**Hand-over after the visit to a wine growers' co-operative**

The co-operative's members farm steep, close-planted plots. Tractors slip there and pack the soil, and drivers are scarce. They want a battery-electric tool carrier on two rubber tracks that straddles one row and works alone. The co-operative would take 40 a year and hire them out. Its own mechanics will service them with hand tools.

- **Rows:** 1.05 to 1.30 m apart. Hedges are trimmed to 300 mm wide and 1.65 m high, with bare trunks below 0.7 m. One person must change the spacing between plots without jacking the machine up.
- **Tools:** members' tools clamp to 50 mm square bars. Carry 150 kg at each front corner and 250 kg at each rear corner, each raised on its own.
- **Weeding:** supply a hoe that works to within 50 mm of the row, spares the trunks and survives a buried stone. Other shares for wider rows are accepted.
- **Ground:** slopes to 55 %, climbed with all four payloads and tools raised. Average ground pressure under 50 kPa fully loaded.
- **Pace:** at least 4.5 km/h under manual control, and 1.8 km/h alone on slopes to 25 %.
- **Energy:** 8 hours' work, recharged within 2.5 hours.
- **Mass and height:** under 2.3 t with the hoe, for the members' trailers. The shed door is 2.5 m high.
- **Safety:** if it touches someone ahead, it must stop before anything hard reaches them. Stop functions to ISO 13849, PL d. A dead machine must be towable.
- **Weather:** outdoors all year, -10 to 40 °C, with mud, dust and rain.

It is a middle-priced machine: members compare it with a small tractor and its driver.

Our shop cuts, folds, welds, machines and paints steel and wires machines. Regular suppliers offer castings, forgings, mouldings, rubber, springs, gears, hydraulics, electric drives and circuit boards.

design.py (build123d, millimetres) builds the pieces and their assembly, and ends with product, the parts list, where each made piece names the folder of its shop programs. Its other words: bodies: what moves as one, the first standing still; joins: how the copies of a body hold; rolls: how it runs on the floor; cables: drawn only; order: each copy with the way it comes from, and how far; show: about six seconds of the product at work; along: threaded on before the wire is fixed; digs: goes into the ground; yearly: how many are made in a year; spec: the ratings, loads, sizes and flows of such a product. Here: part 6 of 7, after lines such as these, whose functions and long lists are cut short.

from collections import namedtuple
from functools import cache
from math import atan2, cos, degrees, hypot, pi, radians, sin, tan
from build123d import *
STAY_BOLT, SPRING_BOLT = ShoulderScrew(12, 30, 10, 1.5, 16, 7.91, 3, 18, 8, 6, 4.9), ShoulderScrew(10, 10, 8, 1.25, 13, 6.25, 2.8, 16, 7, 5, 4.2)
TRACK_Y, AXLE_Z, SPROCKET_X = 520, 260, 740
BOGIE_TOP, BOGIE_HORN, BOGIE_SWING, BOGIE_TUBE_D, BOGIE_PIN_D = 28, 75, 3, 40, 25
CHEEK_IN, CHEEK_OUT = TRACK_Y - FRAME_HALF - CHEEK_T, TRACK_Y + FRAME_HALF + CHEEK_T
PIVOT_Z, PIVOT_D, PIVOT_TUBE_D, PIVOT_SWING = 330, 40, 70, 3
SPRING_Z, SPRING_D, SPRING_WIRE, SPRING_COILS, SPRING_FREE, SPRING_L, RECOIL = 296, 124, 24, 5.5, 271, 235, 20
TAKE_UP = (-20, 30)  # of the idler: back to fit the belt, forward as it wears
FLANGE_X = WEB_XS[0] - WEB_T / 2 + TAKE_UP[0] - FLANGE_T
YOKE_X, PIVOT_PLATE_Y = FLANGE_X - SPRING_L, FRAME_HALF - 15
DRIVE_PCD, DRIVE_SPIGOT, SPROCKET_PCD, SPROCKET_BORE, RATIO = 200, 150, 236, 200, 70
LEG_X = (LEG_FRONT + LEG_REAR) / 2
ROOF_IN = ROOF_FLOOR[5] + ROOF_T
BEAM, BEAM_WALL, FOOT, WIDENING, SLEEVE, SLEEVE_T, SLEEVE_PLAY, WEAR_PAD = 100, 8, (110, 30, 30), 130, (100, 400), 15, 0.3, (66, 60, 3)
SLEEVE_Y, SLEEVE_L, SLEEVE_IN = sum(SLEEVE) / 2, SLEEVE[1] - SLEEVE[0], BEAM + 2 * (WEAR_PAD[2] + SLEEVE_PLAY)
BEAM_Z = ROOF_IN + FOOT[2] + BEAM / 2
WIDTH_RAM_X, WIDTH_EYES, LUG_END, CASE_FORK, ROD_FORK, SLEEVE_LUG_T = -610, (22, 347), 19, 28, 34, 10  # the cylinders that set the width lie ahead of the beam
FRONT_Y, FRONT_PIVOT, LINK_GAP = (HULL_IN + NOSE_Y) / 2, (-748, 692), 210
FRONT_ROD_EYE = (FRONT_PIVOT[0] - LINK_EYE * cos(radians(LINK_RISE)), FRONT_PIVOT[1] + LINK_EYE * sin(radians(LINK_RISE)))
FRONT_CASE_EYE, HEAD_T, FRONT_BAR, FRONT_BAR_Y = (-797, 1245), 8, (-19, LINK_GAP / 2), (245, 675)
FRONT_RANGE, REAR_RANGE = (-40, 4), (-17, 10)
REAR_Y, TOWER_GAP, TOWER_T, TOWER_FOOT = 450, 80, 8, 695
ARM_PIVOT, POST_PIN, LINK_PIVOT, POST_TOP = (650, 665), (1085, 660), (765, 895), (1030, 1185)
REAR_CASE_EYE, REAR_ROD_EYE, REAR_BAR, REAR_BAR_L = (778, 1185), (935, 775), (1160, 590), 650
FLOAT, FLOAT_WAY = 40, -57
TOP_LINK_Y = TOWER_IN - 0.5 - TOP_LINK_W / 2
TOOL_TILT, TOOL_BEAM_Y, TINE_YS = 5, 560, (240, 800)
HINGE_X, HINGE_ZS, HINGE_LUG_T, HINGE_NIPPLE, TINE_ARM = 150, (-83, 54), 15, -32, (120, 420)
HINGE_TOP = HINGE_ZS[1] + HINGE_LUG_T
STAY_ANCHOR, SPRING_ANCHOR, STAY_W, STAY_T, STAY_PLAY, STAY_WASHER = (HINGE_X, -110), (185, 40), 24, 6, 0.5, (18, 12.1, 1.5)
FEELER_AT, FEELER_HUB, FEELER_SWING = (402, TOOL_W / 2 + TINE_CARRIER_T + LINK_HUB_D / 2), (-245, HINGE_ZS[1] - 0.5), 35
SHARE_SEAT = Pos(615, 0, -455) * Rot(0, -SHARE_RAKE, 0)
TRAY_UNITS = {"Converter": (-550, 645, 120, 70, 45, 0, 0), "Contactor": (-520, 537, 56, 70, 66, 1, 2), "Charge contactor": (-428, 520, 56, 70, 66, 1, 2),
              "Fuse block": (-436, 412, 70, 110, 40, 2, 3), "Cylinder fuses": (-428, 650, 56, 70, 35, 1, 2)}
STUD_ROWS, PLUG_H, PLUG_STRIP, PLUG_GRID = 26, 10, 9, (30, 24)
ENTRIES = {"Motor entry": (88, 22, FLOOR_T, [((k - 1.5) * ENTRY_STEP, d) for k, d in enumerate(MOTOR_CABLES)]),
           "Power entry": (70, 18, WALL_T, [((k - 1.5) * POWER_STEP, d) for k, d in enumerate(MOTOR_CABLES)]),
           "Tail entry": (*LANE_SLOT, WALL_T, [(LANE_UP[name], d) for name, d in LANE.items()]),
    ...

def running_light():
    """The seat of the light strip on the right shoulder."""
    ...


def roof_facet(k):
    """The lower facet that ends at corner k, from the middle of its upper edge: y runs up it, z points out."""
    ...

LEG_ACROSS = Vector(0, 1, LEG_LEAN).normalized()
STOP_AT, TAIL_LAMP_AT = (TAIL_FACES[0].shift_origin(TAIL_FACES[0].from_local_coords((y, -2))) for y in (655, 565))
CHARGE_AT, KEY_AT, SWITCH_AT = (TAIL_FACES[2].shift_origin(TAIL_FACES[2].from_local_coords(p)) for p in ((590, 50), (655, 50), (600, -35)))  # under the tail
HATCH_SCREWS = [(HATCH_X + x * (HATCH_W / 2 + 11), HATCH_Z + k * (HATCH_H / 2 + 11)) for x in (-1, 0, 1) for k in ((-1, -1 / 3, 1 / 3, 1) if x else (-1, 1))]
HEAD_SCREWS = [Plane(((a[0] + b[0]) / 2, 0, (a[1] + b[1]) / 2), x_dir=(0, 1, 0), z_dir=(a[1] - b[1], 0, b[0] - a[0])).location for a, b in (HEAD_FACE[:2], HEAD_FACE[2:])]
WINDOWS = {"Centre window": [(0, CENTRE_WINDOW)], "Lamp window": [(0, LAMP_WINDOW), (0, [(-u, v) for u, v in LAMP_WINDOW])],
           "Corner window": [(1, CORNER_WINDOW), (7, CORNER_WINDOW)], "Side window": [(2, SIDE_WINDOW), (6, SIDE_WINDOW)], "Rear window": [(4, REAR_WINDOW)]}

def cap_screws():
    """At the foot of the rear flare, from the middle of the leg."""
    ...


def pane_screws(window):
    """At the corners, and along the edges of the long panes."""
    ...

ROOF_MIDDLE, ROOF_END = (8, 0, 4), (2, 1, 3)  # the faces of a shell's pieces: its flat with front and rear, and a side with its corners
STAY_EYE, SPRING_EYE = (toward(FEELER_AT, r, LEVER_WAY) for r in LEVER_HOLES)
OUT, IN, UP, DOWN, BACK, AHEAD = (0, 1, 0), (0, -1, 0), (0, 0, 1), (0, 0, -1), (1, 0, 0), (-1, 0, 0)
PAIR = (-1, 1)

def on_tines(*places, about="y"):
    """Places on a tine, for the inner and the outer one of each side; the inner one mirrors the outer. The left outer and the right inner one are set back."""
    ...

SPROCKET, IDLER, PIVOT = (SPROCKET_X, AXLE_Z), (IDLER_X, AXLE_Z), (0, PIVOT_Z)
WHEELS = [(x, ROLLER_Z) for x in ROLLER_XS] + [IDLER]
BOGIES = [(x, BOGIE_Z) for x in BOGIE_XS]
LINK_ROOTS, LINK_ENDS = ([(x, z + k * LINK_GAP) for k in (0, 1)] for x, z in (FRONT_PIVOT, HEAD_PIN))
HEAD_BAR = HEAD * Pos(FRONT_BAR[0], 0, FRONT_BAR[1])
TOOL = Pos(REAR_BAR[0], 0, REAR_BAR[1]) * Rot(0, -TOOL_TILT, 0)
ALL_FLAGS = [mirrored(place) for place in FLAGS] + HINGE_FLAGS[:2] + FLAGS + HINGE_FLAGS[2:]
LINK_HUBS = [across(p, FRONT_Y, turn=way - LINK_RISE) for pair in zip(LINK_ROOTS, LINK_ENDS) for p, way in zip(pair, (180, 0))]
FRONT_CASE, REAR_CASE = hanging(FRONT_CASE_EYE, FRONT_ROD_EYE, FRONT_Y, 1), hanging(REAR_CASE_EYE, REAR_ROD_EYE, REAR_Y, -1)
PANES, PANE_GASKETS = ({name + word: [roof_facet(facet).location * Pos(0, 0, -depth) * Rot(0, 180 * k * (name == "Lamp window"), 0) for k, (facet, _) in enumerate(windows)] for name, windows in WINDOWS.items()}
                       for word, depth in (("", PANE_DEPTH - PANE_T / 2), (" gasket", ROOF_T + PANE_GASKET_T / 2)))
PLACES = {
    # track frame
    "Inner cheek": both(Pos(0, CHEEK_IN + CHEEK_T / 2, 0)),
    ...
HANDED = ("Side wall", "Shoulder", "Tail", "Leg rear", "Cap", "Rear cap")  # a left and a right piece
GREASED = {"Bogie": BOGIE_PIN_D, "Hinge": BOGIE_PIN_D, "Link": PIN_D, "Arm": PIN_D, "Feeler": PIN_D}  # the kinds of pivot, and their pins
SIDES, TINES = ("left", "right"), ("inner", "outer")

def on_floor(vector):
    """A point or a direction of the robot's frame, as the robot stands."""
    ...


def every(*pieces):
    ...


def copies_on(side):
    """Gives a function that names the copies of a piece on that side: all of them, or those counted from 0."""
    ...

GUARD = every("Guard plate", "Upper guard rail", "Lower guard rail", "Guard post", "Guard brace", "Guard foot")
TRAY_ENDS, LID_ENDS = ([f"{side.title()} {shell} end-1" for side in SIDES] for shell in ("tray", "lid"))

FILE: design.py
def bodies_of(side):
    c = copies_on(side)

    def all_of(*pieces):
        return [name for piece in pieces for name in c(piece)]

    def pairs(piece, *ks):
        return c(piece, *[2 * k + end for k in ks for end in (0, 1)])

    def axles(*ks):
        own = all_of("Idler axle", "Idler bearing inner ring", "Idler spacer", "Idler shim") if ks == (5,) else c("Wheel axle", *ks) + pairs("Bearing inner ring", *ks) + pairs("Axle spacer", *ks) + pairs("Axle shim", *ks)
        return own + pairs("Axle cap", *ks) + pairs("Axle bolt", *ks)

    def flags(*ks):
        return c("Pin flag", *ks) + c("Flag screw", *ks)

    def clamps(k):
        return c("Screw pad", k) + c("Socket screw", k) + c("Socket jam nut", k)

    def keepers(*ks):
        return c("Pin washer", *ks) + c("Split pin", *ks)

    bodies = {
        "hull": all_of("Hull floor", "Inner wall", "Keel rib", "Buffer seat", "Floor boss", *HANDED, "Weld boss", "Nose cheek", "Hanger tab", "Leg front", "Bulkhead", "Grille", "Recess sill", "Deck frame", "Inner tail", "Tower plate", "Tower cap",
                       "Shield backing", "Shield", "Shield bolt", "Pivot boss", "Pivot pin", "Pivot cap", "Pivot bolt", "Front lid", "Rear lid", "Lid screw", "Hatch", "Hatch screw", "Leg inner", "Leg outer", "Leg panel",
                       "Panel screw", "Leg cover", "Cover lug", "Cover screw", "Marker strip", "Blanking bolt", "Leg bolt", "Cap screw", "Cap side", "Leg top", "Saddle rib", "Saddle", "Saddle bolt", "Hanger", "Hanger nut", "Hanger pin",
                       "Sleeve base", "Sleeve side", "Saddle cap", "Wear pad", "Sleeve wiper", "Sleeve nipple", "Sleeve lug", "Sleeve pin", "Shield cover", "Shield screw", "Main switch", "Switch nut", "Light screw", "Blind grommet",
                       "Arm pin", "Link spacer", "Tower pin", "Tower washer", "Tower split pin", "Battery module", "Module bolt", "Busbar", "Cable lug", "Pole bolt", "Electronics tray", "Tray screw", "Inverter", "Inverter fan", "Inverter screw",
                       *TRAY_UNITS, "Module rail", "Ear screw", "Standoff", "Control board", "Board screw", "Stop button", "Stop nut", "Charge socket", "Socket nut", "Tail lamp", "Work lamp", "Lamp screw",
                       "Running light", "Key switch", "Key nut", "Deck gasket", "Hatch gasket", "Panel gasket", "Gasket spacer", "Lane grommet", "Breather", *[name for name in ENTRIES if name != "Loop entry"])
        + c("Front pin", 0, 1) + c("Short pin", 0) + flags(0, 1, 4, 5) + keepers(2, 5) + (every("Leg screen", "Screen bolt", "Loop entry") if side else GUARD + every("Guard bolt")),
        "track frame": all_of("Inner cheek", "Outer cheek", "Frame web", "Box plate", "Low gusset", "Top gusset", "Pivot plate", "Pivot tube", "Pivot bush", "Front hood", "Rear hood", "Belt guide", "Guide washer", "Guide screw", "Buffer pad", "Buffer", "Bogie stop",
                              "Motor guard", "Top rail", "Low rail", "Rail bolt", "Tension cover", "Tension screw", "Axle hanger", "Bogie pin", "Bogie cap", "Bogie bolt", "Thrust rib", "Grease piston", "Gearbox spindle",
                              "Hub bearing cone", "Face seal", "Motor case", "Motor brake", "Motor encoder", "Drive bolt", "Motor bolt", "Guard lug", "Guard screw", "Track belt", "Right bumper arm", "Left bumper arm", "Bumper beam",
                              "Bumper cushion", "Cushion screw", "Bumper bolt", "Pivot seal", "Bogie nipple") + axles(4) + flags(7, 8),
        "sprocket": all_of("Gearbox hub", "Hub bearing cup", "Sprocket", "Sprocket bolt"),
        "rotor": all_of("Motor rotor", "Gearbox sun"),
        "adjuster": all_of("Grease cylinder", "Tension nut"),
        "yoke": all_of("Yoke side", "Yoke shoe", "Yoke plate", "Spring seat", "Recoil spring") + axles(5),
        "idler": all_of("Idler hub", "Idler", "Idler bolt", "Idler bearing outer ring", "Idler seal"),
        "head": all_of("Head cheek", "Head face", "Head screw", "Bar socket", "Front bar", "Bar plug", "Pin cap", "Cap bolt") + c("Front pin", 2, 3) + flags(2, 3) + clamps(0),
        "front cylinder": all_of("Front ram head", "Front ram tube"),
        "front rod": c("Front ram rod"),
        "arm": all_of("Lift arm", "Arm web", "Arm floor", "Arm hub", "Arm bush", "Arm wiper", "Arm nipple"),
        "eye pin": c("Eye pin", 1) + keepers(1),
        "post": all_of("Post cheek", "Post back", "Rear bar", "Top pin", "Top washer", "Top split pin", "Clamp plate", "Clamp block", "Tine block", "Clamp screw", "Clamp jam nut", "Tool beam", "Hinge plate", "Long hinge plate",
                       "Lower hinge lug", "Upper hinge lug", "Hinge pin", "Feeler spring", "Socket tongue", "Nut bar", "Beam bolt", "Stem socket", "Stem", "Stem plug", "Stem pin", "Stub axle", "Wheel cap", "Wheel bolt")
        + c("Short pin", 1) + flags(6, 9, 10) + clamps(1) + keepers(3) + c("Spring bolt", 0, 2),
        "top link": c("Top link"),
        "rear cylinder": all_of("Rear ram head", "Rear ram tube"),
        "rear rod": c("Rear ram rod"),
        "width cylinder": all_of("Width ram head", "Width ram tube"),
        "width rod": c("Width ram rod"),
        "gauge wheel": all_of("Gauge rim", "Gauge tyre"),
    }
    for k, link in enumerate(("lower link", "upper link")):
        bodies[link] = pairs("Link bar", k) + pairs("Link hub", k) + pairs("Link nipple", k) + pairs("Link bush", 2 * k, 2 * k + 1) + pairs("Link wiper", 2 * k, 2 * k + 1) + ([] if k else c("Eye pin", 0) + keepers(0))
        bodies[f"bogie {k + 1}"] = pairs("Bogie plate", k) + c("Bogie tube", k) + pairs("Bogie bush", k) + pairs("Bogie wiper", k) + axles(2 * k, 2 * k + 1)
    for k, tine in enumerate(TINES):
        bodies[f"{tine} tine"] = [c(piece, k)[0] for piece in ("Tine arm", "Hinge hub", "Hinge nipple", "Tine carrier", "Fold stop", "Feeler hub", "Feeler nipple", "Tine shank", "Shank bolt", "Shank nut", "Shear bolt", "Shear nut", "Share")]
        bodies[f"{tine} tine"] += [name for piece in ("Hinge bush", "Hinge wiper", "Crush sleeve", "Carrier bolt", "Carrier nut", "Feeler bush", "Feeler wiper", "Share screw") for name in pairs(piece, k)]
        bodies[f"{tine} feeler"] = c("Feeler", k) + c("Feeler lever", k) + c("Lever pin", k) + c("Spring bolt", 2 * k + 1)
        bodies[f"{tine} stay"] = [name for piece in ("Tine stay", "Stay bolt", "Stay washer", "Stay nut") for name in pairs(piece, k)]
    for k in range(5):
        bodies[f"roller {k + 1}"] = c("Roller", k) + pairs("Bearing outer ring", k) + pairs("Wheel seal", k)
    return {f"{SIDES[side]} {name}": members for name, members in bodies.items()}


def joined(how, firsts, seconds):
    return [[a, b, how] for a in firsts for b in seconds]


def each_joined(how, firsts, seconds):
    """Each of the seconds to its own one of the firsts, in turn."""
    return [[firsts[k * len(firsts) // len(seconds)], b, how] for k, b in enumerate(seconds)]


def hinge_plates(side):
    """Those of the inner tine, then those of the outer."""
    return [name for piece in ("Hinge plate", "Long hinge plate")[::1 - 2 * side] for name in copies_on(side)(piece)]


def joins_of(side):
    c = copies_on(side)
    welds = [  # MIG fillets, unbroken on every seam of the hull's skin; the thin facets of shoulder and cap are TIG welded and ground flush
        ("Inner cheek", "Frame web", "Pivot tube", "Front hood", "Rear hood", "Buffer pad", "Bogie stop", "Guard lug", "Box plate", "Low gusset", "Top gusset", "Thrust rib"),
        ("Outer cheek", "Frame web", "Front hood", "Rear hood", "Bogie stop", "Box plate"), ("Pivot plate", "Pivot tube", "Thrust rib"),
        ("Yoke plate", "Yoke side", "Spring seat"), ("Bumper beam", "Right bumper arm", "Left bumper arm"),
        ("Hull floor", "Inner wall", "Side wall", "Leg front", "Leg rear", "Bulkhead", "Tower plate", "Nose cheek", "Grille", "Keel rib", "Buffer seat", "Module rail", "Floor boss", "Tail"),
        ("Inner wall", "Leg front", "Leg rear", "Bulkhead", "Hanger tab", "Deck frame", "Inner tail", "Keel rib", "Buffer seat", "Leg inner", "Pivot boss"), ("Nose cheek", "Hanger tab", "Leg front", "Side wall", "Grille"),
        ("Side wall", "Leg rear", "Leg front", "Bulkhead", "Shield backing", "Deck frame", "Tail", "Shoulder", "Recess sill"), ("Tower plate", "Tower cap", "Bulkhead", "Deck frame"), ("Deck frame", "Leg rear", "Bulkhead", "Tail"),
        ("Leg front", "Leg inner", "Leg outer", "Leg top", "Cap side", "Shoulder"), ("Leg rear", "Leg inner", "Leg outer", "Leg top", "Cap side", "Shoulder"), ("Leg outer", "Shoulder", "Cover lug"),
        ("Leg top", "Saddle", "Leg inner", "Leg outer", "Cap", "Rear cap", "Cap side"), ("Saddle rib", "Leg top", "Leg inner", "Leg outer"), ("Sleeve side", "Sleeve base", "Saddle cap"),
        ("Head cheek", "Head face", "Bar socket"), ("Lift arm", "Arm web", "Arm floor", "Arm hub"), ("Post cheek", "Post back", "Rear bar"), ("Tool beam", "Clamp plate"), ("Socket tongue", "Stem socket", "Nut bar"), ("Stem", "Stub axle")]
    joins = [join for first, *others in welds for other in others for join in joined("weld", c(first), c(other))]
    joins += joined("weld", c("Pivot plate"), c("Frame web", 0, 1)) + joined("weld", c("Frame web", 0), c("Thrust rib")) + joined("weld", c("Box plate", 0), c("Axle hanger"))
    joins += joined("weld", c("Box plate"), c("Frame web", 1, 2)) + joined("weld", c("Frame web", 2), c("Low gusset") + c("Top gusset")) + joined("weld", c("Pivot plate"), c("Bogie stop", 1))
    joins += each_joined("weld", c("Leg front") + c("Leg rear"), c("Weld boss")) + each_joined("weld", c("Tower plate"), c("Inner tail") + c("Tail"))
    joins += each_joined("weld", c("Yoke side"), c("Yoke shoe")) + each_joined("weld", c("Bogie tube"), c("Bogie plate")) + each_joined("weld", c("Leg front") + c("Leg rear"), c("Cap") + c("Rear cap"))
    joins += [join for k in (0, 2) for join in joined("weld", c("Link bar", k, k + 1), c("Link hub", k, k + 1))]
    joins += each_joined("weld", c("Front pin") + c("Arm pin") + c("Short pin") + c("Bogie pin") + c("Hinge pin"), c("Pin flag"))
    joins += each_joined("weld", c("Clamp block") + c("Tine block"), c("Clamp plate") + hinge_plates(side)) + [join for lug in ("Lower", "Upper") for join in each_joined("weld", c(f"{lug} hinge lug"), hinge_plates(side))]
    joins += each_joined("weld", c("Bar socket") + c("Stem socket"), c("Screw pad")) + each_joined("weld", c("Tine arm"), c("Crush sleeve"))
    joins += each_joined("weld", c("Tine arm"), c("Hinge hub")) + each_joined("weld", c("Tine carrier"), c("Feeler hub")) + each_joined("press", c("Feeler lever"), c("Lever pin"))
    joins += each_joined("press", c("Feeler"), c("Lever pin")) + each_joined("weld", c("Tine carrier"), c("Fold stop"))
    # wrapped bushes, seals and ribbed plugs are sold oversize for a seat of their nominal size, and are drawn at that size
    hubs = [("Bogie tube" if name == "Bogie" else f"{name} hub", f"{name} bush", f"{name} wiper") for name in GREASED]
    for hub, *pressed in (*hubs, ("Pivot tube", "Pivot bush"), ("Front bar", "Bar plug"), ("Stem", "Stem plug"), ("Roller", "Bearing outer ring", "Wheel seal"), ("Idler hub", "Idler bearing outer ring", "Idler seal")):
        joins += [join for piece in pressed for join in each_joined("press", c(hub), c(piece))]
    joins += joined("weld", c("Sleeve side", 0), c("Sleeve lug")) + each_joined("glue", c("Sleeve base") + c("Sleeve side", 0) + c("Saddle cap") + c("Sleeve side", 1), c("Wear pad"))
    joins += joined("snap", c("Leg top"), c("Arch entry"))
    if side:
        joins += joined("snap", c("Leg rear"), every("Loop entry"))
    stuck = (("Leg cover", "Marker strip"), ("Sleeve base", "Sleeve wiper"), ("Tail", "Tail lamp"), ("Deck frame", "Deck gasket"), ("Inner wall", "Hatch gasket"), ("Leg inner", "Panel gasket"),
             ("Rear ram head", "Rear ram tube"))  # the cylinder comes with its tube bonded to the head
    return joins + [join for face, piece in stuck for join in joined("glue", c(face), c(piece))]


def roof_joins():
    flanges, shells = every("Roof flange"), (every("Roof tray") + TRAY_ENDS, every("Roof lid") + LID_ENDS)
    joins = joined("weld", every("Cross beam"), every("Beam lug")) + joined("glue", flanges[:1], every("Roof tape")) + joined("glue", every("Roof tray"), every("Saddle brush", "Cable brush"))
    for flange, (middle, *sides) in zip(flanges, shells):
        joins += joined("weld", [middle], sides) + joined("weld", [flange], [middle, *sides])
    for gasket, (facet, _) in zip(every(*PANE_GASKETS), sum(WINDOWS.values(), [])):
        joins.append([shells[0][0 if facet % 4 == 0 else 2 if facet in ROOF_END else 1], gasket, "glue"])
    return joins

def motion_of(side):
    """Joints, stops, loops, couples, springs, drives and tool points of one side."""
    c, s = copies_on(side), 2 * side - 1

    def n(name):
        return f"{SIDES[side]} {name}"

    def one(piece, k=0):
        return c(piece, k)[0]

    def point(xz, y):
        return on_floor((xz[0], s * y, xz[1]))

    def hinge(name, on, moves, xz, y, sense=1, **more):
        return {"name": n(name), "type": "hinge", "on": n(on), "moves": n(moves), "at": point(xz, y), "axis": on_floor((0, sense, 0)), **more}

    def stroke(name, on, moves, top, low, y, travel):
        return {"name": n(name), "type": "slide", "on": n(on), "moves": n(moves), "at": point(low, y), "axis": on_floor(Vector(low[0] - top[0], 0, low[1] - top[1]).normalized()), "range": travel}

    def loop(a, b, xz, y):
        return {"between": [n(a), n(b)], "at": point(xz, y), "axis": on_floor(OUT)}

    hanging_arm = {n("rear float.slide"): 0}  # until the gauge wheel carries it, the arm hangs at the end of its slot
    joints = [
        # the width is set only while the robot drives at 0.2 m/s or more, its tracks walking apart or together
        {"name": n("width"), "type": "slide", "on": "roof", "moves": n("hull"), "at": point((LEG_X, BEAM_Z), SLEEVE_Y), "axis": on_floor((0, s, 0)), "range": [0, WIDENING]},
        {"name": n("width cylinder"), "type": "hinge", "on": "roof", "moves": n("width cylinder"), "at": point((WIDTH_RAM_X, BEAM_Z), WIDTH_EYES[0]), "axis": on_floor(UP)},
        {"name": n("width stroke"), "type": "slide", "on": n("width cylinder"), "moves": n("width rod"), "at": point((WIDTH_RAM_X, BEAM_Z), WIDTH_EYES[1]), "axis": on_floor((0, s, 0)), "range": [0, WIDENING]},
        hinge("track pivot", "hull", "track frame", PIVOT, TRACK_Y, range=[-PIVOT_SWING, PIVOT_SWING], holds_by=[one("Buffer"), one("Buffer seat")]),
        hinge("drive", "track frame", "sprocket", SPROCKET, TRACK_Y, -1),
        hinge("rotor", "track frame", "rotor", SPROCKET, CHEEK_IN, -1),
        {"name": n("take-up"), "type": "slide", "on": n("track frame"), "moves": n("adjuster"), "at": point((FLANGE_X, SPRING_Z), TRACK_Y), "axis": on_floor(AHEAD), "range": list(TAKE_UP),
         "holds_by": [one("Grease cylinder"), one("Grease piston")]},
        {"name": n("recoil"), "type": "slide", "on": n("adjuster"), "moves": n("yoke"), "at": point((YOKE_X, SPRING_Z), TRACK_Y), "axis": on_floor(BACK), "range": [0, RECOIL]},
        hinge("idler", "yoke", "idler", IDLER, TRACK_Y, -1),
        *[hinge(f"bogie {k + 1}", "track frame", f"bogie {k + 1}", p, TRACK_Y, range=[-BOGIE_SWING, BOGIE_SWING], holds_by="load") for k, p in enumerate(BOGIES)],
        *[hinge(f"roller {k + 1}", f"bogie {k // 2 + 1}" if k < 4 else "track frame", f"roller {k + 1}", p, TRACK_Y, -1) for k, p in enumerate(WHEELS[:5])],
        hinge("front lift", "hull", "lower link", LINK_ROOTS[0], FRONT_Y, range=list(FRONT_RANGE)),
        hinge("upper link", "hull", "upper link", LINK_ROOTS[1], FRONT_Y),
        hinge("head", "lower link", "head", LINK_ENDS[0], FRONT_Y),
        hinge("front cylinder", "hull", "front cylinder", FRONT_CASE_EYE, FRONT_Y),
        stroke("front stroke", "front cylinder", "front rod", FRONT_CASE_EYE, FRONT_ROD_EYE, FRONT_Y, [-15, 135]),
        hinge("rear lift", "hull", "arm", ARM_PIVOT, REAR_Y, -1, range=list(REAR_RANGE), after=hanging_arm),
        {"name": n("rear float"), "type": "turn-slide", "on": n("arm"), "moves": n("eye pin"), "at": point(REAR_ROD_EYE, REAR_Y), "axis": on_floor(Rot(0, -FLOAT_WAY, 0).x_axis.direction), "about": on_floor(OUT),
         "range": {"slide": [0, FLOAT]}, "holds_by": "load", "after": {n("rear stroke"): 0}},
        hinge("post", "arm", "post", POST_PIN, REAR_Y),
        hinge("top link", "hull", "top link", LINK_PIVOT, TOP_LINK_Y),
        hinge("rear cylinder", "hull", "rear cylinder", REAR_CASE_EYE, REAR_Y),
        stroke("rear stroke", "rear cylinder", "rear rod", REAR_CASE_EYE, REAR_ROD_EYE, REAR_Y, [-54, 96]) | {"after": hanging_arm},
        {"name": n("gauge wheel"), "type": "hinge", "on": n("post"), "moves": n("gauge wheel"), "at": on_floor(PLACES["Gauge rim"][side].position), "axis": on_floor(IN)},
    ]
    feet = every("Beam foot")[2 * side:2 * side + 2]
    stops = [{"joint": n("width"), "at": end, "between": [one("Sleeve base"), foot]} for end, foot in zip((0, WIDENING), feet)]
    stops += [{"joint": n("recoil"), "at": end, "between": [one(piece), one("Spring seat")]} for end, piece in ((0, "Tension nut"), (RECOIL, "Grease cylinder"))]
    stops += [{"joint": n("take-up"), "at": end, "between": [one("Grease cylinder"), one("Grease piston")]} for end in TAKE_UP]
    stops += [{"joint": n(f"bogie {k + 1}"), "at": end * BOGIE_SWING, "between": [one("Bogie plate", 2 * k), one("Bogie stop", k)]} for k in (0, 1) for end in PAIR]
    stops += [{"joint": n("rear float.slide"), "at": end, "between": [one("Eye pin", 1), one("Lift arm")]} for end in (0, FLOAT)]
    loops, springs = [], []
    for k, tine in enumerate(TINES):
        hinge_at, feeler_at, stay_from, stay_to, spring_from, spring_to = (on_floor(on_tines(Pos(*p, HINGE_TOP + SPRING_BOLT.length / 2))[2 * side + k].position)
                                                                           for p in ((HINGE_X, 0), FEELER_AT, STAY_ANCHOR, STAY_EYE, SPRING_ANCHOR, SPRING_EYE))
        arm, feeler, stay, axis = n(f"{tine} tine"), n(f"{tine} feeler"), n(f"{tine} stay"), on_floor(Plane(TOOL).z_dir * s * (1 - 2 * k))
        joints += [{"name": arm, "type": "hinge", "on": n("post"), "moves": arm, "at": hinge_at, "axis": axis},
                   {"name": feeler, "type": "hinge", "on": arm, "moves": feeler, "at": feeler_at, "axis": axis, "range": [0, FEELER_SWING]},
                   {"name": stay, "type": "hinge", "on": n("post"), "moves": stay, "at": stay_from, "axis": axis}]
        stops += [{"joint": feeler, "at": end, "between": [one("Feeler lever", k), one("Tine carrier", k)]} for end in (0, FEELER_SWING)]
        loops.append({"between": [stay, feeler], "at": stay_to, "axis": axis})
        springs.append({"copy": one("Feeler spring", k), "from": [n("post"), spring_from], "to": [feeler, spring_to]})
    return {
        "joints": joints,
        "stops": stops,
        "loops": [*loops, loop("upper link", "head", LINK_ENDS[1], FRONT_Y), loop("front rod", "lower link", FRONT_ROD_EYE, FRONT_Y),
                  loop("top link", "post", POST_TOP, TOP_LINK_Y), loop("rear rod", "eye pin", REAR_ROD_EYE, REAR_Y),
                  {**loop("width rod", "hull", (WIDTH_RAM_X, BEAM_Z), WIDTH_EYES[1]), "axis": on_floor(UP)}],
        "couples": [{"follows": n("rotor"), "drive": n("drive"), "ratio": -RATIO, "between": [one("Gearbox sun"), one("Gearbox hub")], "unit": True},
                    *[{"follows": n(joint), "drive": n("drive"), "between": [wheel, one("Sprocket")], "belt": one("Track belt")}
                      for joint, wheel in zip(["idler"] + [f"roller {k + 1}" for k in range(5)], c("Idler") + c("Roller"))]],
        "springs": [*springs, {"copy": one("Recoil spring"), "from": [n("yoke"), point((YOKE_X, SPRING_Z), TRACK_Y)], "to": [n("adjuster"), point((FLANGE_X, SPRING_Z), TRACK_Y)]}],
        "bends": [[buffer, one("Buffer seat", k // 2)] for k, buffer in enumerate(c("Buffer"))] + [list(pair) for pair in zip(c("Saddle brush"), c("Saddle"))],
        # track: 25 and 36 N m x 70 x 0.94 up to 3.4 km/h, and the motor's 7.5 kW from there to 5.2 km/h. With all four carriers loaded,
        #   2700 kg on a 55 % slope ask 1590 N m to climb, and 1390 of the brake's 2240 to stand; there it climbs with its tools raised
        # lifts: the cylinder's force on its shortest lever, 0.16 and 0.295 m, a fifth more at its current limit, and its speed on the longest
        # width: the track's side drag acts far below the sleeve. At 0.2 m/s it asks 7 kN on greased pads, and 15 if they run dry
        "drives": [{"joint": n("drive"), "by": [one("Motor case"), one("Motor rotor")], "rated": 1645, "peak": 2365, "speed": 377, "brake": True},
                   {"joint": n("front lift"), "by": [one("Front ram tube"), one("Front ram rod")], "rated": 950, "peak": 1150, "speed": 7.5, "brake": True},
                   {"joint": n("rear lift"), "by": [one("Rear ram tube"), one("Rear ram rod")], "rated": 2950, "peak": 3540, "speed": 4.7, "brake": True},
                   {"joint": n("width"), "by": [one("Width ram tube"), one("Width ram rod")], "rated": 16000, "peak": 19000, "speed": 5, "brake": True}],
        "tools": [{"on": one("Front bar"), "at": point((HEAD_BAR.position.X, HEAD_BAR.position.Z), TRACK_Y), "payload_kg": 150},
                  {"on": one("Rear bar"), "at": point(REAR_BAR, TRACK_Y), "payload_kg": 250}],
    }


def put(members, way=None, travel=0):
    return {"put": members, **({"from": on_floor(way), "travel": travel} if way else {})}


def order_of(side):
    """One side, built by itself: a list of groups, the last of which is the whole side."""
    c, s, groups = copies_on(side), 2 * side - 1, []
    out, inside = (0, s, 0), (0, -s, 0)

    def group(name, *steps):
        groups.append({"group": f"{SIDES[side]} {name}", "steps": [step for entry in steps for step in (entry if isinstance(entry, list) else [entry])]})
        return [f"@{SIDES[side]} {name}"]

    def sided(vector):
        return (vector[0], s * vector[1], vector[2])

    def from_both(piece, travel, *ks):
        """Copies that stand in pairs, the first of each from the tunnel, the second from outside."""
        ks = ks or range(len(c(piece)) // 2)
        return [put(c(piece, *[2 * k + end for k in ks]), way, travel) for end, way in enumerate((inside, out))]

    def by_path(members, *moves):
        return {"put": members, "path": [on_floor(sided(move)) for move in moves]}

    def split(piece, k, travel):
        """A split pin goes in straight, eye last; its legs are then bent open."""
        places = PLACES[piece]
        return by_path(c(piece, k), tuple(Plane(places[len(places) // 2 + k]).x_dir * -25), (0, travel, 0))

    def pinned(pin, k, travel):
        """A clevis pin from the tunnel, then its washer and split pin."""
        return [put(pin, inside, travel), put(c("Pin washer", k), out, travel), split("Split pin", k, travel)]

    def jammed(screw, nut, k, way):
        return group(f"{screw.lower()} {k + 1}", put(c(screw, k)), put(c(nut, k), tuple(-Vector(way)), 70))

    def lined(name, *ks):
        """The bushes and wipers of hubs that lie across the robot."""
        return from_both(f"{name} bush", 50, *ks) + from_both(f"{name} wiper", 50, *ks)

    def wheel(name, k, kinds, *first):
        bearing, axle, seal, spacer = kinds
        bearings = [c(f"{bearing} outer ring", 2 * k + end) + c(f"{bearing} inner ring", 2 * k + end) for end in (0, 1)]
        return group(name, *first, put(bearings[0], inside, 50), put(c(axle, k), out, 240), put(bearings[1], out, 60), from_both(seal, 40, k), from_both(spacer, 40, k))

    rollers = [wheel(f"wheel {k + 1}", k, ("Bearing", "Wheel axle", "Wheel seal", "Axle spacer"), put(c("Roller", k))) for k in range(5)]
    idler = wheel("idler", 0, ("Idler bearing", "Idler axle", "Idler seal", "Idler spacer"), put(c("Idler hub")), put(c("Idler"), inside, 120), put(c("Idler bolt"), inside, 130))
    bogies = [group(f"bogie {k + 1}", put(c("Bogie tube", k)), from_both("Bogie plate", 50, k), lined("Bogie", k), put(rollers[2 * k], DOWN, 150), put(rollers[2 * k + 1], DOWN, 150),
                    put(c("Axle shim", *range(4 * k, 4 * k + 4)), UP, 130), from_both("Axle cap", 40, 2 * k, 2 * k + 1), from_both("Axle bolt", 70, 2 * k, 2 * k + 1)) for k in (0, 1)]
    # a press holds the spring down while its nut is run on
    yoke = group("yoke", put(c("Yoke plate")), put(c("Spring seat"), BACK, 30), from_both("Yoke side", 30), from_both("Yoke shoe", 30), put(c("Recoil spring"), BACK, 120),
                 put(c("Grease cylinder") + c("Grease piston"), BACK, 270), put(c("Tension nut"), AHEAD, 300), put(idler, AHEAD, 300), put(c("Idler shim"), UP, 240), from_both("Axle cap", 40, 5), from_both("Axle bolt", 60, 5))
    pins = [group(f"pin {k + 1}", put([pin]), put(c("Pin flag", k), tuple(Plane(ALL_FLAGS[side * len(c("Pin flag")) + k]).z_dir), 20))
            for k, pin in enumerate(c("Front pin") + c("Arm pin") + c("Short pin") + c("Bogie pin") + c("Hinge pin"))]
    bumper = group("bumper", put(c("Bumper beam")), put(c("Right bumper arm"), OUT, 80), put(c("Left bumper arm"), IN, 80), put(c("Bumper cushion"), AHEAD, 30), put(c("Cushion screw"), BACK, 600))
    gearbox = group("gearbox", put([name for piece in ("Gearbox spindle", "Gearbox hub", "Gearbox sun", "Hub bearing cone", "Hub bearing cup", "Face seal") for name in c(piece)]),
                    put(c("Sprocket"), out, 200), put(c("Sprocket bolt"), out, 220))
    track = group(
        "track", put(c("Inner cheek")), put(c("Frame web"), out, 30), put(c("Box plate") + c("Low gusset") + c("Top gusset") + c("Thrust rib"), out, 300), put(c("Axle hanger"), DOWN, 150),
        put(c("Bogie stop"), DOWN, 150), put(c("Pivot plate"), out, 60), put(c("Pivot tube"), out, 400),
        put(c("Outer cheek"), out, 60), put(c("Front hood") + c("Rear hood"), UP, 200), put(c("Buffer pad"), UP, 30), put(c("Guard lug"), inside, 80),
        from_both("Pivot bush", 200), from_both("Pivot seal", 200), put(c("Belt guide"), UP, 160), put(c("Guide washer"), UP, 160), put(c("Guide screw"), UP, 160), put(c("Buffer"), UP, 60), put(c("Top rail"), AHEAD, 520), put(c("Low rail"), AHEAD, 520),
        from_both("Rail bolt", 230), put(yoke, AHEAD, 700), put(c("Tension cover"), out, 50), put(c("Tension screw"), out, 60),
        [step for k in (0, 1) for step in (put(bogies[k], DOWN, 200), put(pins[7 + k], inside, 360))], put(c("Flag screw", 7, 8) + c("Bogie nipple"), inside, 80), put(c("Bogie cap"), out, 50), put(c("Bogie bolt"), out, 80),
        by_path(gearbox, (0, 10, 0), (420, 0, 0)), put(c("Drive bolt"), inside, 100), put(c("Motor case") + c("Motor rotor") + c("Motor brake") + c("Motor encoder"), inside, 260), put(c("Motor bolt"), inside, 240),
        put(c("Motor guard"), inside, 260), by_path(c("Guard screw", 0, 1), (-40, 0, 0), (0, -200, 0)), put(c("Guard screw", 2, 3), BACK, 120),
        put(rollers[4], DOWN, 200), by_path(c("Axle shim", 8, 9), (0, 0, 45), (-70, 0, 0), (0, 0, -200)), put(c("Axle cap", 8, 9), DOWN, 120), from_both("Axle bolt", 260, 4),
        {"put": c("Track belt"), "in_place": "wound"}, put(bumper, AHEAD, 350), from_both("Bumper bolt", 220))

    def link_nipple(k):
        return by_path(c("Link nipple", k), tuple(Plane(LINK_HUBS[k]).x_dir * 30), (0, 0, 150))

    links = [group(link, put(c("Link bar", 2 * k)), put(c("Link hub", 2 * k, 2 * k + 1), out, 60), put(c("Link bar", 2 * k + 1), out, 60), lined("Link", 2 * k, 2 * k + 1), link_nipple(2 * k), link_nipple(2 * k + 1))
             for k, link in enumerate(("lower link", "upper link"))]
    ram_up = [tuple(Plane(case).z_dir) for case in (FRONT_CASE, REAR_CASE)]
    carrier = group(
        "front carrier", put(c("Head cheek", 0)), put(c("Bar socket"), out, 80), put(c("Head face"), out, 90), put(c("Head cheek", 1), out, 60), put(c("Screw pad", 0), UP, 130),
        [put([screw], tuple(Plane(place).z_dir), 60) for screw, place in zip(c("Head screw"), HEAD_SCREWS)], put(links[0], BACK, 120), put(links[1], BACK, 120),
        put(pins[2], inside, 170), put(pins[3], inside, 170), put(c("Flag screw", 2, 3), inside, 50), put(c("Pin cap"), out, 50), put(c("Cap bolt"), out, 60),
        put(c("Front ram head") + c("Front ram tube") + c("Front ram rod"), ram_up[0], 400), pinned(c("Eye pin", 0), 0, 150),
        put(c("Front bar"), out, 240), from_both("Bar plug", 30), put(jammed("Socket screw", "Socket jam nut", 0, UP), UP, 460))
    top_pin = group("top pin", put(c("Top pin")), put(c("Top washer", 0), out, 150))
    post = group("post", put(c("Post cheek", 0)), put(c("Post back"), out, 30), put(c("Rear bar"), out, 260), put(c("Post cheek", 1), out, 400))
    lift = group(
        "rear lift", put(c("Lift arm", 0)), put(c("Arm hub"), out, 50), put(c("Arm web") + c("Arm floor"), out, 50), put(c("Lift arm", 1), out, 50), lined("Arm"), put(c("Arm nipple"), DOWN, 60),
        put(c("Rear ram head") + c("Rear ram tube") + c("Rear ram rod"), ram_up[1], 100), pinned(c("Eye pin", 1), 1, 120),
        put(post, BACK, 200), put(pins[6], out, 460), put(c("Flag screw", 6), out, 380))

    def clamp(k, core, plates):
        return [put(core), put(plates[:1], inside, 20), put((c("Clamp block") + c("Tine block"))[k:k + 1], UP, 70), put(plates[1:], out, 20)]

    tool_up, tool_down, tool_back = (tuple(way) for way in (Plane(TOOL).z_dir, -Plane(TOOL).z_dir, Plane(TOOL).x_dir))
    share = Plane(TOOL * SHARE_SEAT)

    def by_tool(members, *moves):
        return by_path(members, *[tuple((Rot(0, -TOOL_TILT, 0) * Pos(*move)).position) for move in moves])

    clamp_screws = [name for k in range(3) for name in jammed("Clamp screw", "Clamp jam nut", k, tool_up)]
    stem_screw = jammed("Socket screw", "Socket jam nut", 1, tool_back)
    stem = group("gauge wheel", put(c("Stem")), put(c("Stem plug"), tool_up, 30), put(c("Stub axle"), OUT, 60), put(c("Gauge rim") + c("Gauge tyre"), OUT, 150), put(c("Wheel cap"), OUT, 60), put(c("Wheel bolt"), OUT, 70))
    socket = group("stem socket", put(c("Socket tongue")), put(c("Nut bar"), tool_back, 220), put(c("Stem socket"), BACK, 30), put(c("Screw pad", 1), BACK, 30))
    beam = group("tool beam", clamp(0, c("Tool beam"), c("Clamp plate")), put(socket, tool_back, 230), put(c("Beam bolt"), IN, 40))
    tines = []
    for k, (row, away) in enumerate(((inside, out), (out, inside))):
        def two(piece, k=k):
            return c(piece, 2 * k, 2 * k + 1)

        def upright(name):
            """The bushes and wipers of an upright hub."""
            return [put([member], way, 130) for piece in ("bush", "wiper") for member, way in zip(two(f"{name} {piece}"), (tool_down, tool_up))]

        carrier_plate = group(f"tine carrier {k + 1}", put(c("Tine carrier", k)), put(c("Feeler hub", k), row, 30), put(c("Fold stop", k), away, 30), upright("Feeler"), put(c("Feeler nipple", k), tool_back, 300),
                              put(c("Feeler", k), tool_down, 420), put(c("Feeler lever", k), tool_up, 40), put(c("Lever pin", k), tuple(Plane(PLACES["Lever pin"][2 * side + k]).z_dir), 60))
        arm = group(f"tine arm {k + 1}", put(c("Tine arm", k)), put(two("Crush sleeve"), out, 70), put(c("Hinge hub", k), tool_up, 140), upright("Hinge"), by_tool(c("Hinge nipple", k), (20, 0, 0), (0, 0, -80)),
                    put(carrier_plate, row, 60), put(two("Carrier bolt"), row, 400), put(two("Carrier nut"), away, 50), put(c("Tine shank", k), away, 80), put(c("Shank bolt", k) + c("Shear bolt", k), row, 400),
                    put(c("Shank nut", k) + c("Shear nut", k), away, 70), put(c("Share", k), tuple(-share.x_dir), 180), put(two("Share screw"), tuple(share.z_dir), 50))
        tines.append(group(f"tine {k + 1}", clamp(k + 1, c("Lower hinge lug", k), hinge_plates(side)[2 * k:2 * k + 2]), put(c("Upper hinge lug", k), tool_up, 60), put(arm, tool_back, 120), put(pins[9 + k], tool_up, 200),
                           put(two("Tine stay")[:1], tuple(-Plane(PLACES["Tine stay"][4 * side + 2 * k]).x_dir), 420), put(c("Flag screw", 9 + k) + two("Tine stay")[1:] + c("Feeler spring", k), tool_up, 50),
                           put(two("Stay washer") + two("Spring bolt"), tool_up, 50), put(two("Stay bolt"), tool_up, 80), put(two("Stay nut"), tool_down, 550)))
    tray = group("electronics", put(c("Electronics tray")), put([c(unit)[0] for unit in TRAY_UNITS], UP, 20), put(c("Ear screw"), UP, 100),
                 put(c("Standoff"), UP, 100), put(c("Control board"), UP, 100), put(c("Board screw"), UP, 100))
    wall = group("side wall", put(c("Side wall")), put(c("Shield backing"), UP, 340))
    leg_out_way, leg_in_way = sided(tuple(LEG_ACROSS)), sided(tuple(-LEG_ACROSS))
    outer = group("leg outer", put(c("Leg outer")), put(c("Cover lug"), leg_out_way, 60))
    cover = group("leg cover", put(c("Leg cover")), put(c("Marker strip"), AHEAD, 20))
    top = group("leg top", put(c("Leg top")), put(c("Saddle"), UP, 20))
    hull = group(
        "hull", put(c("Hull floor")), put(c("Module rail"), UP, 30), put(c("Inner wall"), inside, 30), put(c("Pivot boss"), out, 400), put(c("Keel rib") + c("Buffer seat") + c("Floor boss"), DOWN, 360),
        put(c("Leg front") + c("Leg rear") + c("Bulkhead"), out, 650), put(c("Weld boss"), out, 400), put(c("Nose cheek"), AHEAD, 320), put(c("Hanger tab"), AHEAD, 320),
        put(c("Tower plate"), BACK, 150), put(c("Tower cap"), UP, 700), put(c("Inner tail"), BACK, 260), put(c("Grille"), out, 300), put(wall, out, 300), by_path(c("Recess sill"), (0, 0, 1400)),
        put(c("Deck frame"), UP, 1000), put(c("Tail"), BACK, 260), put(c("Leg inner"), leg_in_way, 300), put(c("Saddle rib"), out, 620), put(outer, leg_out_way, 600), put(c("Shoulder"), out, 300),
        put(c("Cap"), AHEAD, 320), put(c("Rear cap"), BACK, 1300), put(c("Cap side"), out, 320), put(top, UP, 30))
    if side:
        station = [put(every("Loop entry"), BACK, 1300), by_path(every("Leg screen"), (20, 0, 0), (0, 520, 0)), put(every("Screen bolt"), BACK, 60)]
    else:
        guard = group("guard", put(GUARD[:1]), put(GUARD[1:3], BACK, 30), put(GUARD[3:4], BACK, 200), put(GUARD[4:5], UP, 100), put(GUARD[5:], DOWN, 30))
        station = [by_path(guard, (20, 0, 10), (0, 520, 0)), put(every("Guard bolt"), BACK, 60)]
    tail_in = [tuple(-face.z_dir * 50) for face in (STOP_AT, CHARGE_AT)]
    spacers, lids, hatch = c("Gasket spacer"), len(c("Lid screw")), len(HATCH_SCREWS)
    group(
        "side", put(hull), by_path(c("Nose entry") + c("Ram entry") + c("Breather"), (100, 0, 0), (0, 0, 40), (0, -600, 0)), by_path(c("Tail entry"), (-30, 0, 0), (0, -60, 0), (0, 0, 1100)),
        by_path(c("Lane entry"), (130, 0, 0), (0, -60, 0), (0, 0, 1100)), by_path(c("Tower entry") + c("Blind grommet"), (0, 100, 0), (0, 0, 1100)),
        by_path(c("Power entry"), (-100, 0, 0), (0, -400, 0)), by_path(c("Lane grommet"), (130, 0, 0), (0, 0, 1100)), put(c("Arch entry"), UP, 60), put(c("Marker entry"), leg_out_way, 400),
        put(c("Bumper entry") + c("Motor entry"), DOWN, 400), by_path(tray, (0, 0, 130), (0, -700, 0)), put(c("Tray screw"), DOWN, 370),
        by_path(c("Inverter") + c("Inverter fan"), (55, 0, 0), (0, 0, 60), (45, 0, 0), (0, -700, 0)), by_path(c("Inverter screw"), (90, 0, 0), (0, 0, 45), (0, -700, 0)),
        [by_path(c("Battery module", k), *[(slide, 0, 0)] * bool(slide), (0, 0, 330), (0, 520, 0)) for k, slide in enumerate((20, 0, 105, 0))], put(c("Module bolt"), UP, 1100),
        by_path(c("Busbar"), (0, 0, 3), (-10, 0, 0), (0, 0, 1100)), put(c("Cable lug", 1), UP, 1100), by_path(c("Cable lug", 0), (0, 0, 3), (40, 0, 0), (0, 0, 1100)), put(c("Pole bolt"), UP, 1100),
        put(c("Main switch"), tuple(SWITCH_AT.z_dir), 250), by_path(c("Switch nut"), tuple(-SWITCH_AT.z_dir * 62), (0, 0, 1300)),
        put(c("Key switch"), tuple(KEY_AT.z_dir), 250), by_path(c("Key nut"), tail_in[1], (0, -30, 0), (0, 0, 1200)),
        put(c("Stop button"), tuple(STOP_AT.z_dir), 80), by_path(c("Stop nut"), tail_in[0], (-80, -40, 0), (0, 0, 1100)),
        put(c("Charge socket"), tuple(CHARGE_AT.z_dir), 250), by_path(c("Socket nut"), tail_in[1], (0, 0, 1200)), put(c("Tail lamp"), BACK, 40),
        put(c("Work lamp"), AHEAD, 260), put(c("Lamp screw"), AHEAD, 260), put(c("Running light"), AHEAD, 300), put(c("Light screw"), sided(tuple(running_light().z_dir)), 300), put(c("Blanking bolt"), AHEAD, 320),
        put(c("Leg bolt"), leg_in_way, 120), put(c("Cap screw"), tuple(Plane(cap_screws()[0]).z_dir), 120),
        put(c("Deck gasket"), UP, 20), put(spacers[:lids], UP, 40), put(c("Hatch gasket"), inside, 260), put(spacers[lids:lids + hatch], inside, 260),
        put(c("Panel gasket"), leg_in_way, 300), put(spacers[lids + hatch:], leg_in_way, 300),
        put(c("Front lid") + c("Rear lid"), UP, 20), put(c("Lid screw"), UP, 40), put(c("Hatch"), inside, 260), put(c("Hatch screw"), inside, 260),
        put(c("Leg panel"), leg_in_way, 300), put(c("Panel screw"), leg_in_way, 300), put(cover, out, 400),
        put(c("Cover screw", 0, 1), AHEAD, 320), put(c("Cover screw", 2, 3), BACK, 40), station,
        by_path(c("Hanger"), (0, 0, -30), (-220, 0, 0)), put(c("Hanger nut"), UP, 40), put(carrier, AHEAD, 330), put(pins[0], inside, 360), put(pins[1], inside, 360),
        pinned(c("Hanger pin"), 2, 340), by_path(lift, (25, 0, -28), (400, 0, 0)), put(pins[4], inside, 440), put(c("Tower pin"), inside, 450), put(c("Tower washer"), out, 450), split("Tower split pin", 0, 450),
        put(c("Top link"), (0.7, 0, 0.7), 600), put(c("Link spacer"), UP, 1000), put(pins[5], inside, 350), put(c("Flag screw", 0, 1, 4, 5), inside, 260),
        put(top_pin, inside, 470), put(c("Top washer", 1), out, 300), split("Top split pin", 0, 300),
        put(track, out, 620), put(c("Shield"), out, 80), put(c("Shield bolt") + c("Shield cover"), out, 100), put(c("Shield screw"), out, 100), put(c("Pivot pin"), out, 480), from_both("Pivot cap", 260), from_both("Pivot bolt", 280),
        put(tines[0], inside, 420), put(beam, out, 420), put(tines[1], out, 320), [put([screw], tool_up, 70) for screw in clamp_screws],
        put(stem, tool_down, 800), put(c("Stem pin"), tool_back, 300), by_tool(c("Pin washer", 3), (-20, 0, 0), (0, 0, 250)), by_tool(c("Split pin", 3), (0, -25, 0), (0, 0, 250)), put(stem_screw, tool_back, 300))
    return groups


def roof_order():
    screws, nuts, post_screws, flanges = iter(every("Pane screw")), iter(every("Pane nut")), every("Post screw"), every("Roof flange")
    glazing = []
    for name, gasket, (facet, window) in zip(every(*WINDOWS), every(*PANE_GASKETS), sum(WINDOWS.values(), [])):
        way = roof_facet(facet).z_dir
        pane_way, nut_way = ([on_floor(-way * off), on_floor(Vector(way.X, way.Y, 0).normalized() * -45), [0, 0, 200]] for off in (3, 5.8))
        glazing += [{"put": [gasket], "path": pane_way}, {"put": [name], "path": pane_way}, put([next(screws) for _ in pane_screws(window)], way, 100),
                    {"put": [next(nuts) for _ in pane_screws(window)], "path": nut_way}]
    glazing += [put(every("Trim screw"), roof_facet(4).z_dir, 100), put(every("Spare gland", "Saddle brush"), DOWN, 40), put(every("Gland nut", "Cable brush"), UP, 160)]
    sleeves, rams = [], []
    for side, name in enumerate(SIDES):
        c = copies_on(side)
        sleeves.append({"group": f"{name} sleeve", "steps": [put(c("Sleeve base")), put(c("Sleeve side"), UP, 20), put(c("Saddle cap"), UP, 20), put(c("Sleeve lug"), AHEAD, 60), put(c("Wear pad"), OUT, 320),
                                                            put(c("Sleeve wiper", side), OUT, 20), put(c("Sleeve wiper", 1 - side), IN, 20), put(c("Sleeve nipple"), UP, 30)]})
        rams += [{"put": c("Width ram head") + c("Width ram tube") + c("Width ram rod"), "path": [on_floor((-36, 0, 0)), [0, 0, 200]]}, put(c("Beam pin") + c("Sleeve pin"), UP, 200),
                 {"put": c("Pin washer", 4, 5), "path": [[0, 0, -14], on_floor((-45, 0, 0)), [0, 0, 200]]}, {"put": c("Split pin", 4, 5), "path": [on_floor((-45, 0, 0)), [0, 0, 200]]}]
    return [
        *sleeves, {"group": "beam", "steps": [put(every("Cross beam")), put(every("Beam lug"), AHEAD, 20), put(["@left sleeve"], IN, 480), put(["@right sleeve"], OUT, 480)]},
        {"group": "roof", "steps": [put(every("Roof tray")), put(TRAY_ENDS[:1], IN, 120), put(TRAY_ENDS[1:], OUT, 120), put(flanges[:1], UP, 20), *glazing,
                                    put(every("Beam foot"), UP, 160), put(["@beam"], UP, 160), put(every("Foot bolt"), DOWN, 60),
                                    put(every("Roof post", "Camera", "Computer", "Receiver", "Safety controller", "Light bar"), UP, 160), put(post_screws[:4] + every("Unit screw"), DOWN, 30), put(every("Roof tape"), UP, 100)]},
        {"group": "roof lid", "steps": [put(every("Roof lid")), put(LID_ENDS[:1], IN, 160), put(LID_ENDS[1:], OUT, 160), put(flanges[1:], DOWN, 30),
                                        put(every("Satellite antenna", "Dome antenna", "Whip aerial"), UP, 30), put(every("Antenna nut"), DOWN, 100)]},
        put(["@left side"]), put(["@right side"], OUT, 200), put(["@roof"], UP, 60), put(every("Saddle bolt"), UP, 240), *rams, put(["@roof lid"], UP, 100), put(post_screws[4:], UP, 130)]


# 51.2 V rail of each hull, insulated from it: four modules in series, 360 Ah. Battery cables 35 mm2 (125 C) lead to the fuse block, the rear one through the main switch
#   under the tail, which cuts off everything and takes a padlock. From the 250 A fuse the plus goes through the contactor to the inverter (165 A on the steepest slope),
#   and from behind the contactor to the cylinder fuses, whose minus stud is led back to the negative bar; a two-core cable goes from there to each lift cylinder (8 A, driver inside).
#   Ahead of the contactor a 20 A fuse feeds the converter, and a 5 A fuse the inverter's precharge input; the board closes the contactor once the inverter reports its link charged.
# Charging, 180 A for 2 h, with the key on: the socket is dead behind its own contactor. A plug makes two pilot contacts. One holds that hull's main contactor off on the board;
#   the other is led to the safety controller, which drops the main contactors of both hulls, and only then feeds the charge contactor's coil.
# Frost, with the key on: each module's mat, fed from its own cells, warms them to 5 C. Until then the board keeps main and charge contactor open.
# Traction motor: inverter, three phase cables 35 mm2 (175 A, 250 A at peak); its brake (24 V 2 A), encoder and thermistor share one cable to the inverter, which also runs its own fan.
# 24 V rail of each hull: converter, 20 A, turned on by the key switch. It feeds the control board (1.5 A) and, through the leg, the safety controller in the roof,
#   and through that the computer (2.3 A from each side) and that side's width cylinder (9 A, driver inside).
# Control board: CAN to inverter, cylinders, modules and roof; switched outputs for work lamp, running light, marker strip, tail lamp and both contactors. Only plugs
#   that may be swapped without harm are alike.
# Stop: both contacts of each button, each bumper's strip with its 8k2 end resistor and the mirror contacts of main and charge contactor are led through the board to the safety controller,
#   which finds breaks, shorts and a welded contact. Any of these, or the radio stop, takes the enable from both inverters and all cylinders: the motors brake
#   at peak torque and the spring brakes fall in. After 0.5 s it drops all four contactors, and it stays so until it is reset by hand on the radio.
# By itself it drives at 2 km/h on slopes to 25 % and 1.2 km/h on steeper ones. With 40 ms to answer it then stops within 60 of the 80 that the cushion gives.
# Roof: the computer feeds and reads five cameras, three light bars, the dome antenna and the receiver, which has both satellite antennas and gets its corrections by 4G.
#   The whip is the aerial of the radio stop, and is led to the safety controller.

HEAVY, SHEATH, PLUS, PHASE = 11, "black rubber", "red rubber", "orange rubber"


def cable(d, finish, *runs, side=1):
    """Each run is a body and the corners of the cable's way on it, which are rounded; between two runs it hangs free."""
    through = []
    for body, *corners in runs:
        corners = [Vector(x, (2 * side - 1) * y, z) for x, y, z in corners]
        ways = [(b - a).normalized() for a, b in zip(corners, corners[1:])]
        stations = [(corners[0], ways[0])]
        for corner, before, after in zip(corners[1:], ways, ways[1:]):
            setback = max(3.25 * d * tan(radians(before.get_angle(after)) / 2), 2 * d)
            stations += [(corner - before * setback, before), (corner + after * setback, after)]
        through += [[body, on_floor(point), on_floor(way)] for point, way in stations + [(corners[-1], ways[-1])]]
    return {"d": d, "finish": finish, "through": through}


def rise(point, z):
    return [point, (point[0], point[1], z)]


def hop(start, end, z, *between):
    """Up from one socket to the height z, over, and down into another."""
    return [*rise(start, z), *[(x, y, z) for x, y in between], *rise(end, z)[::-1]]


def terminal(piece, side, point):
    """Where a point of a unit lies. The left units are turned round, not mirrored, so their terminals don't mirror those on the right."""
    x, y, z = (PLACES[piece][side] * Pos(*point)).position
    return (x, (2 * side - 1) * y, z)


def roof_plug(place, case, column=0, row=0):
    return (place[0] + (column - (case[4] - 1) / 2) * PLUG_GRID[0], place[1] + (row - (case[5] - 1) / 2) * PLUG_GRID[1], ROOF_IN + case[2] + PLUG_H)


def on(place, *points):
    return [tuple((place * Pos(*point)).position) for point in points]
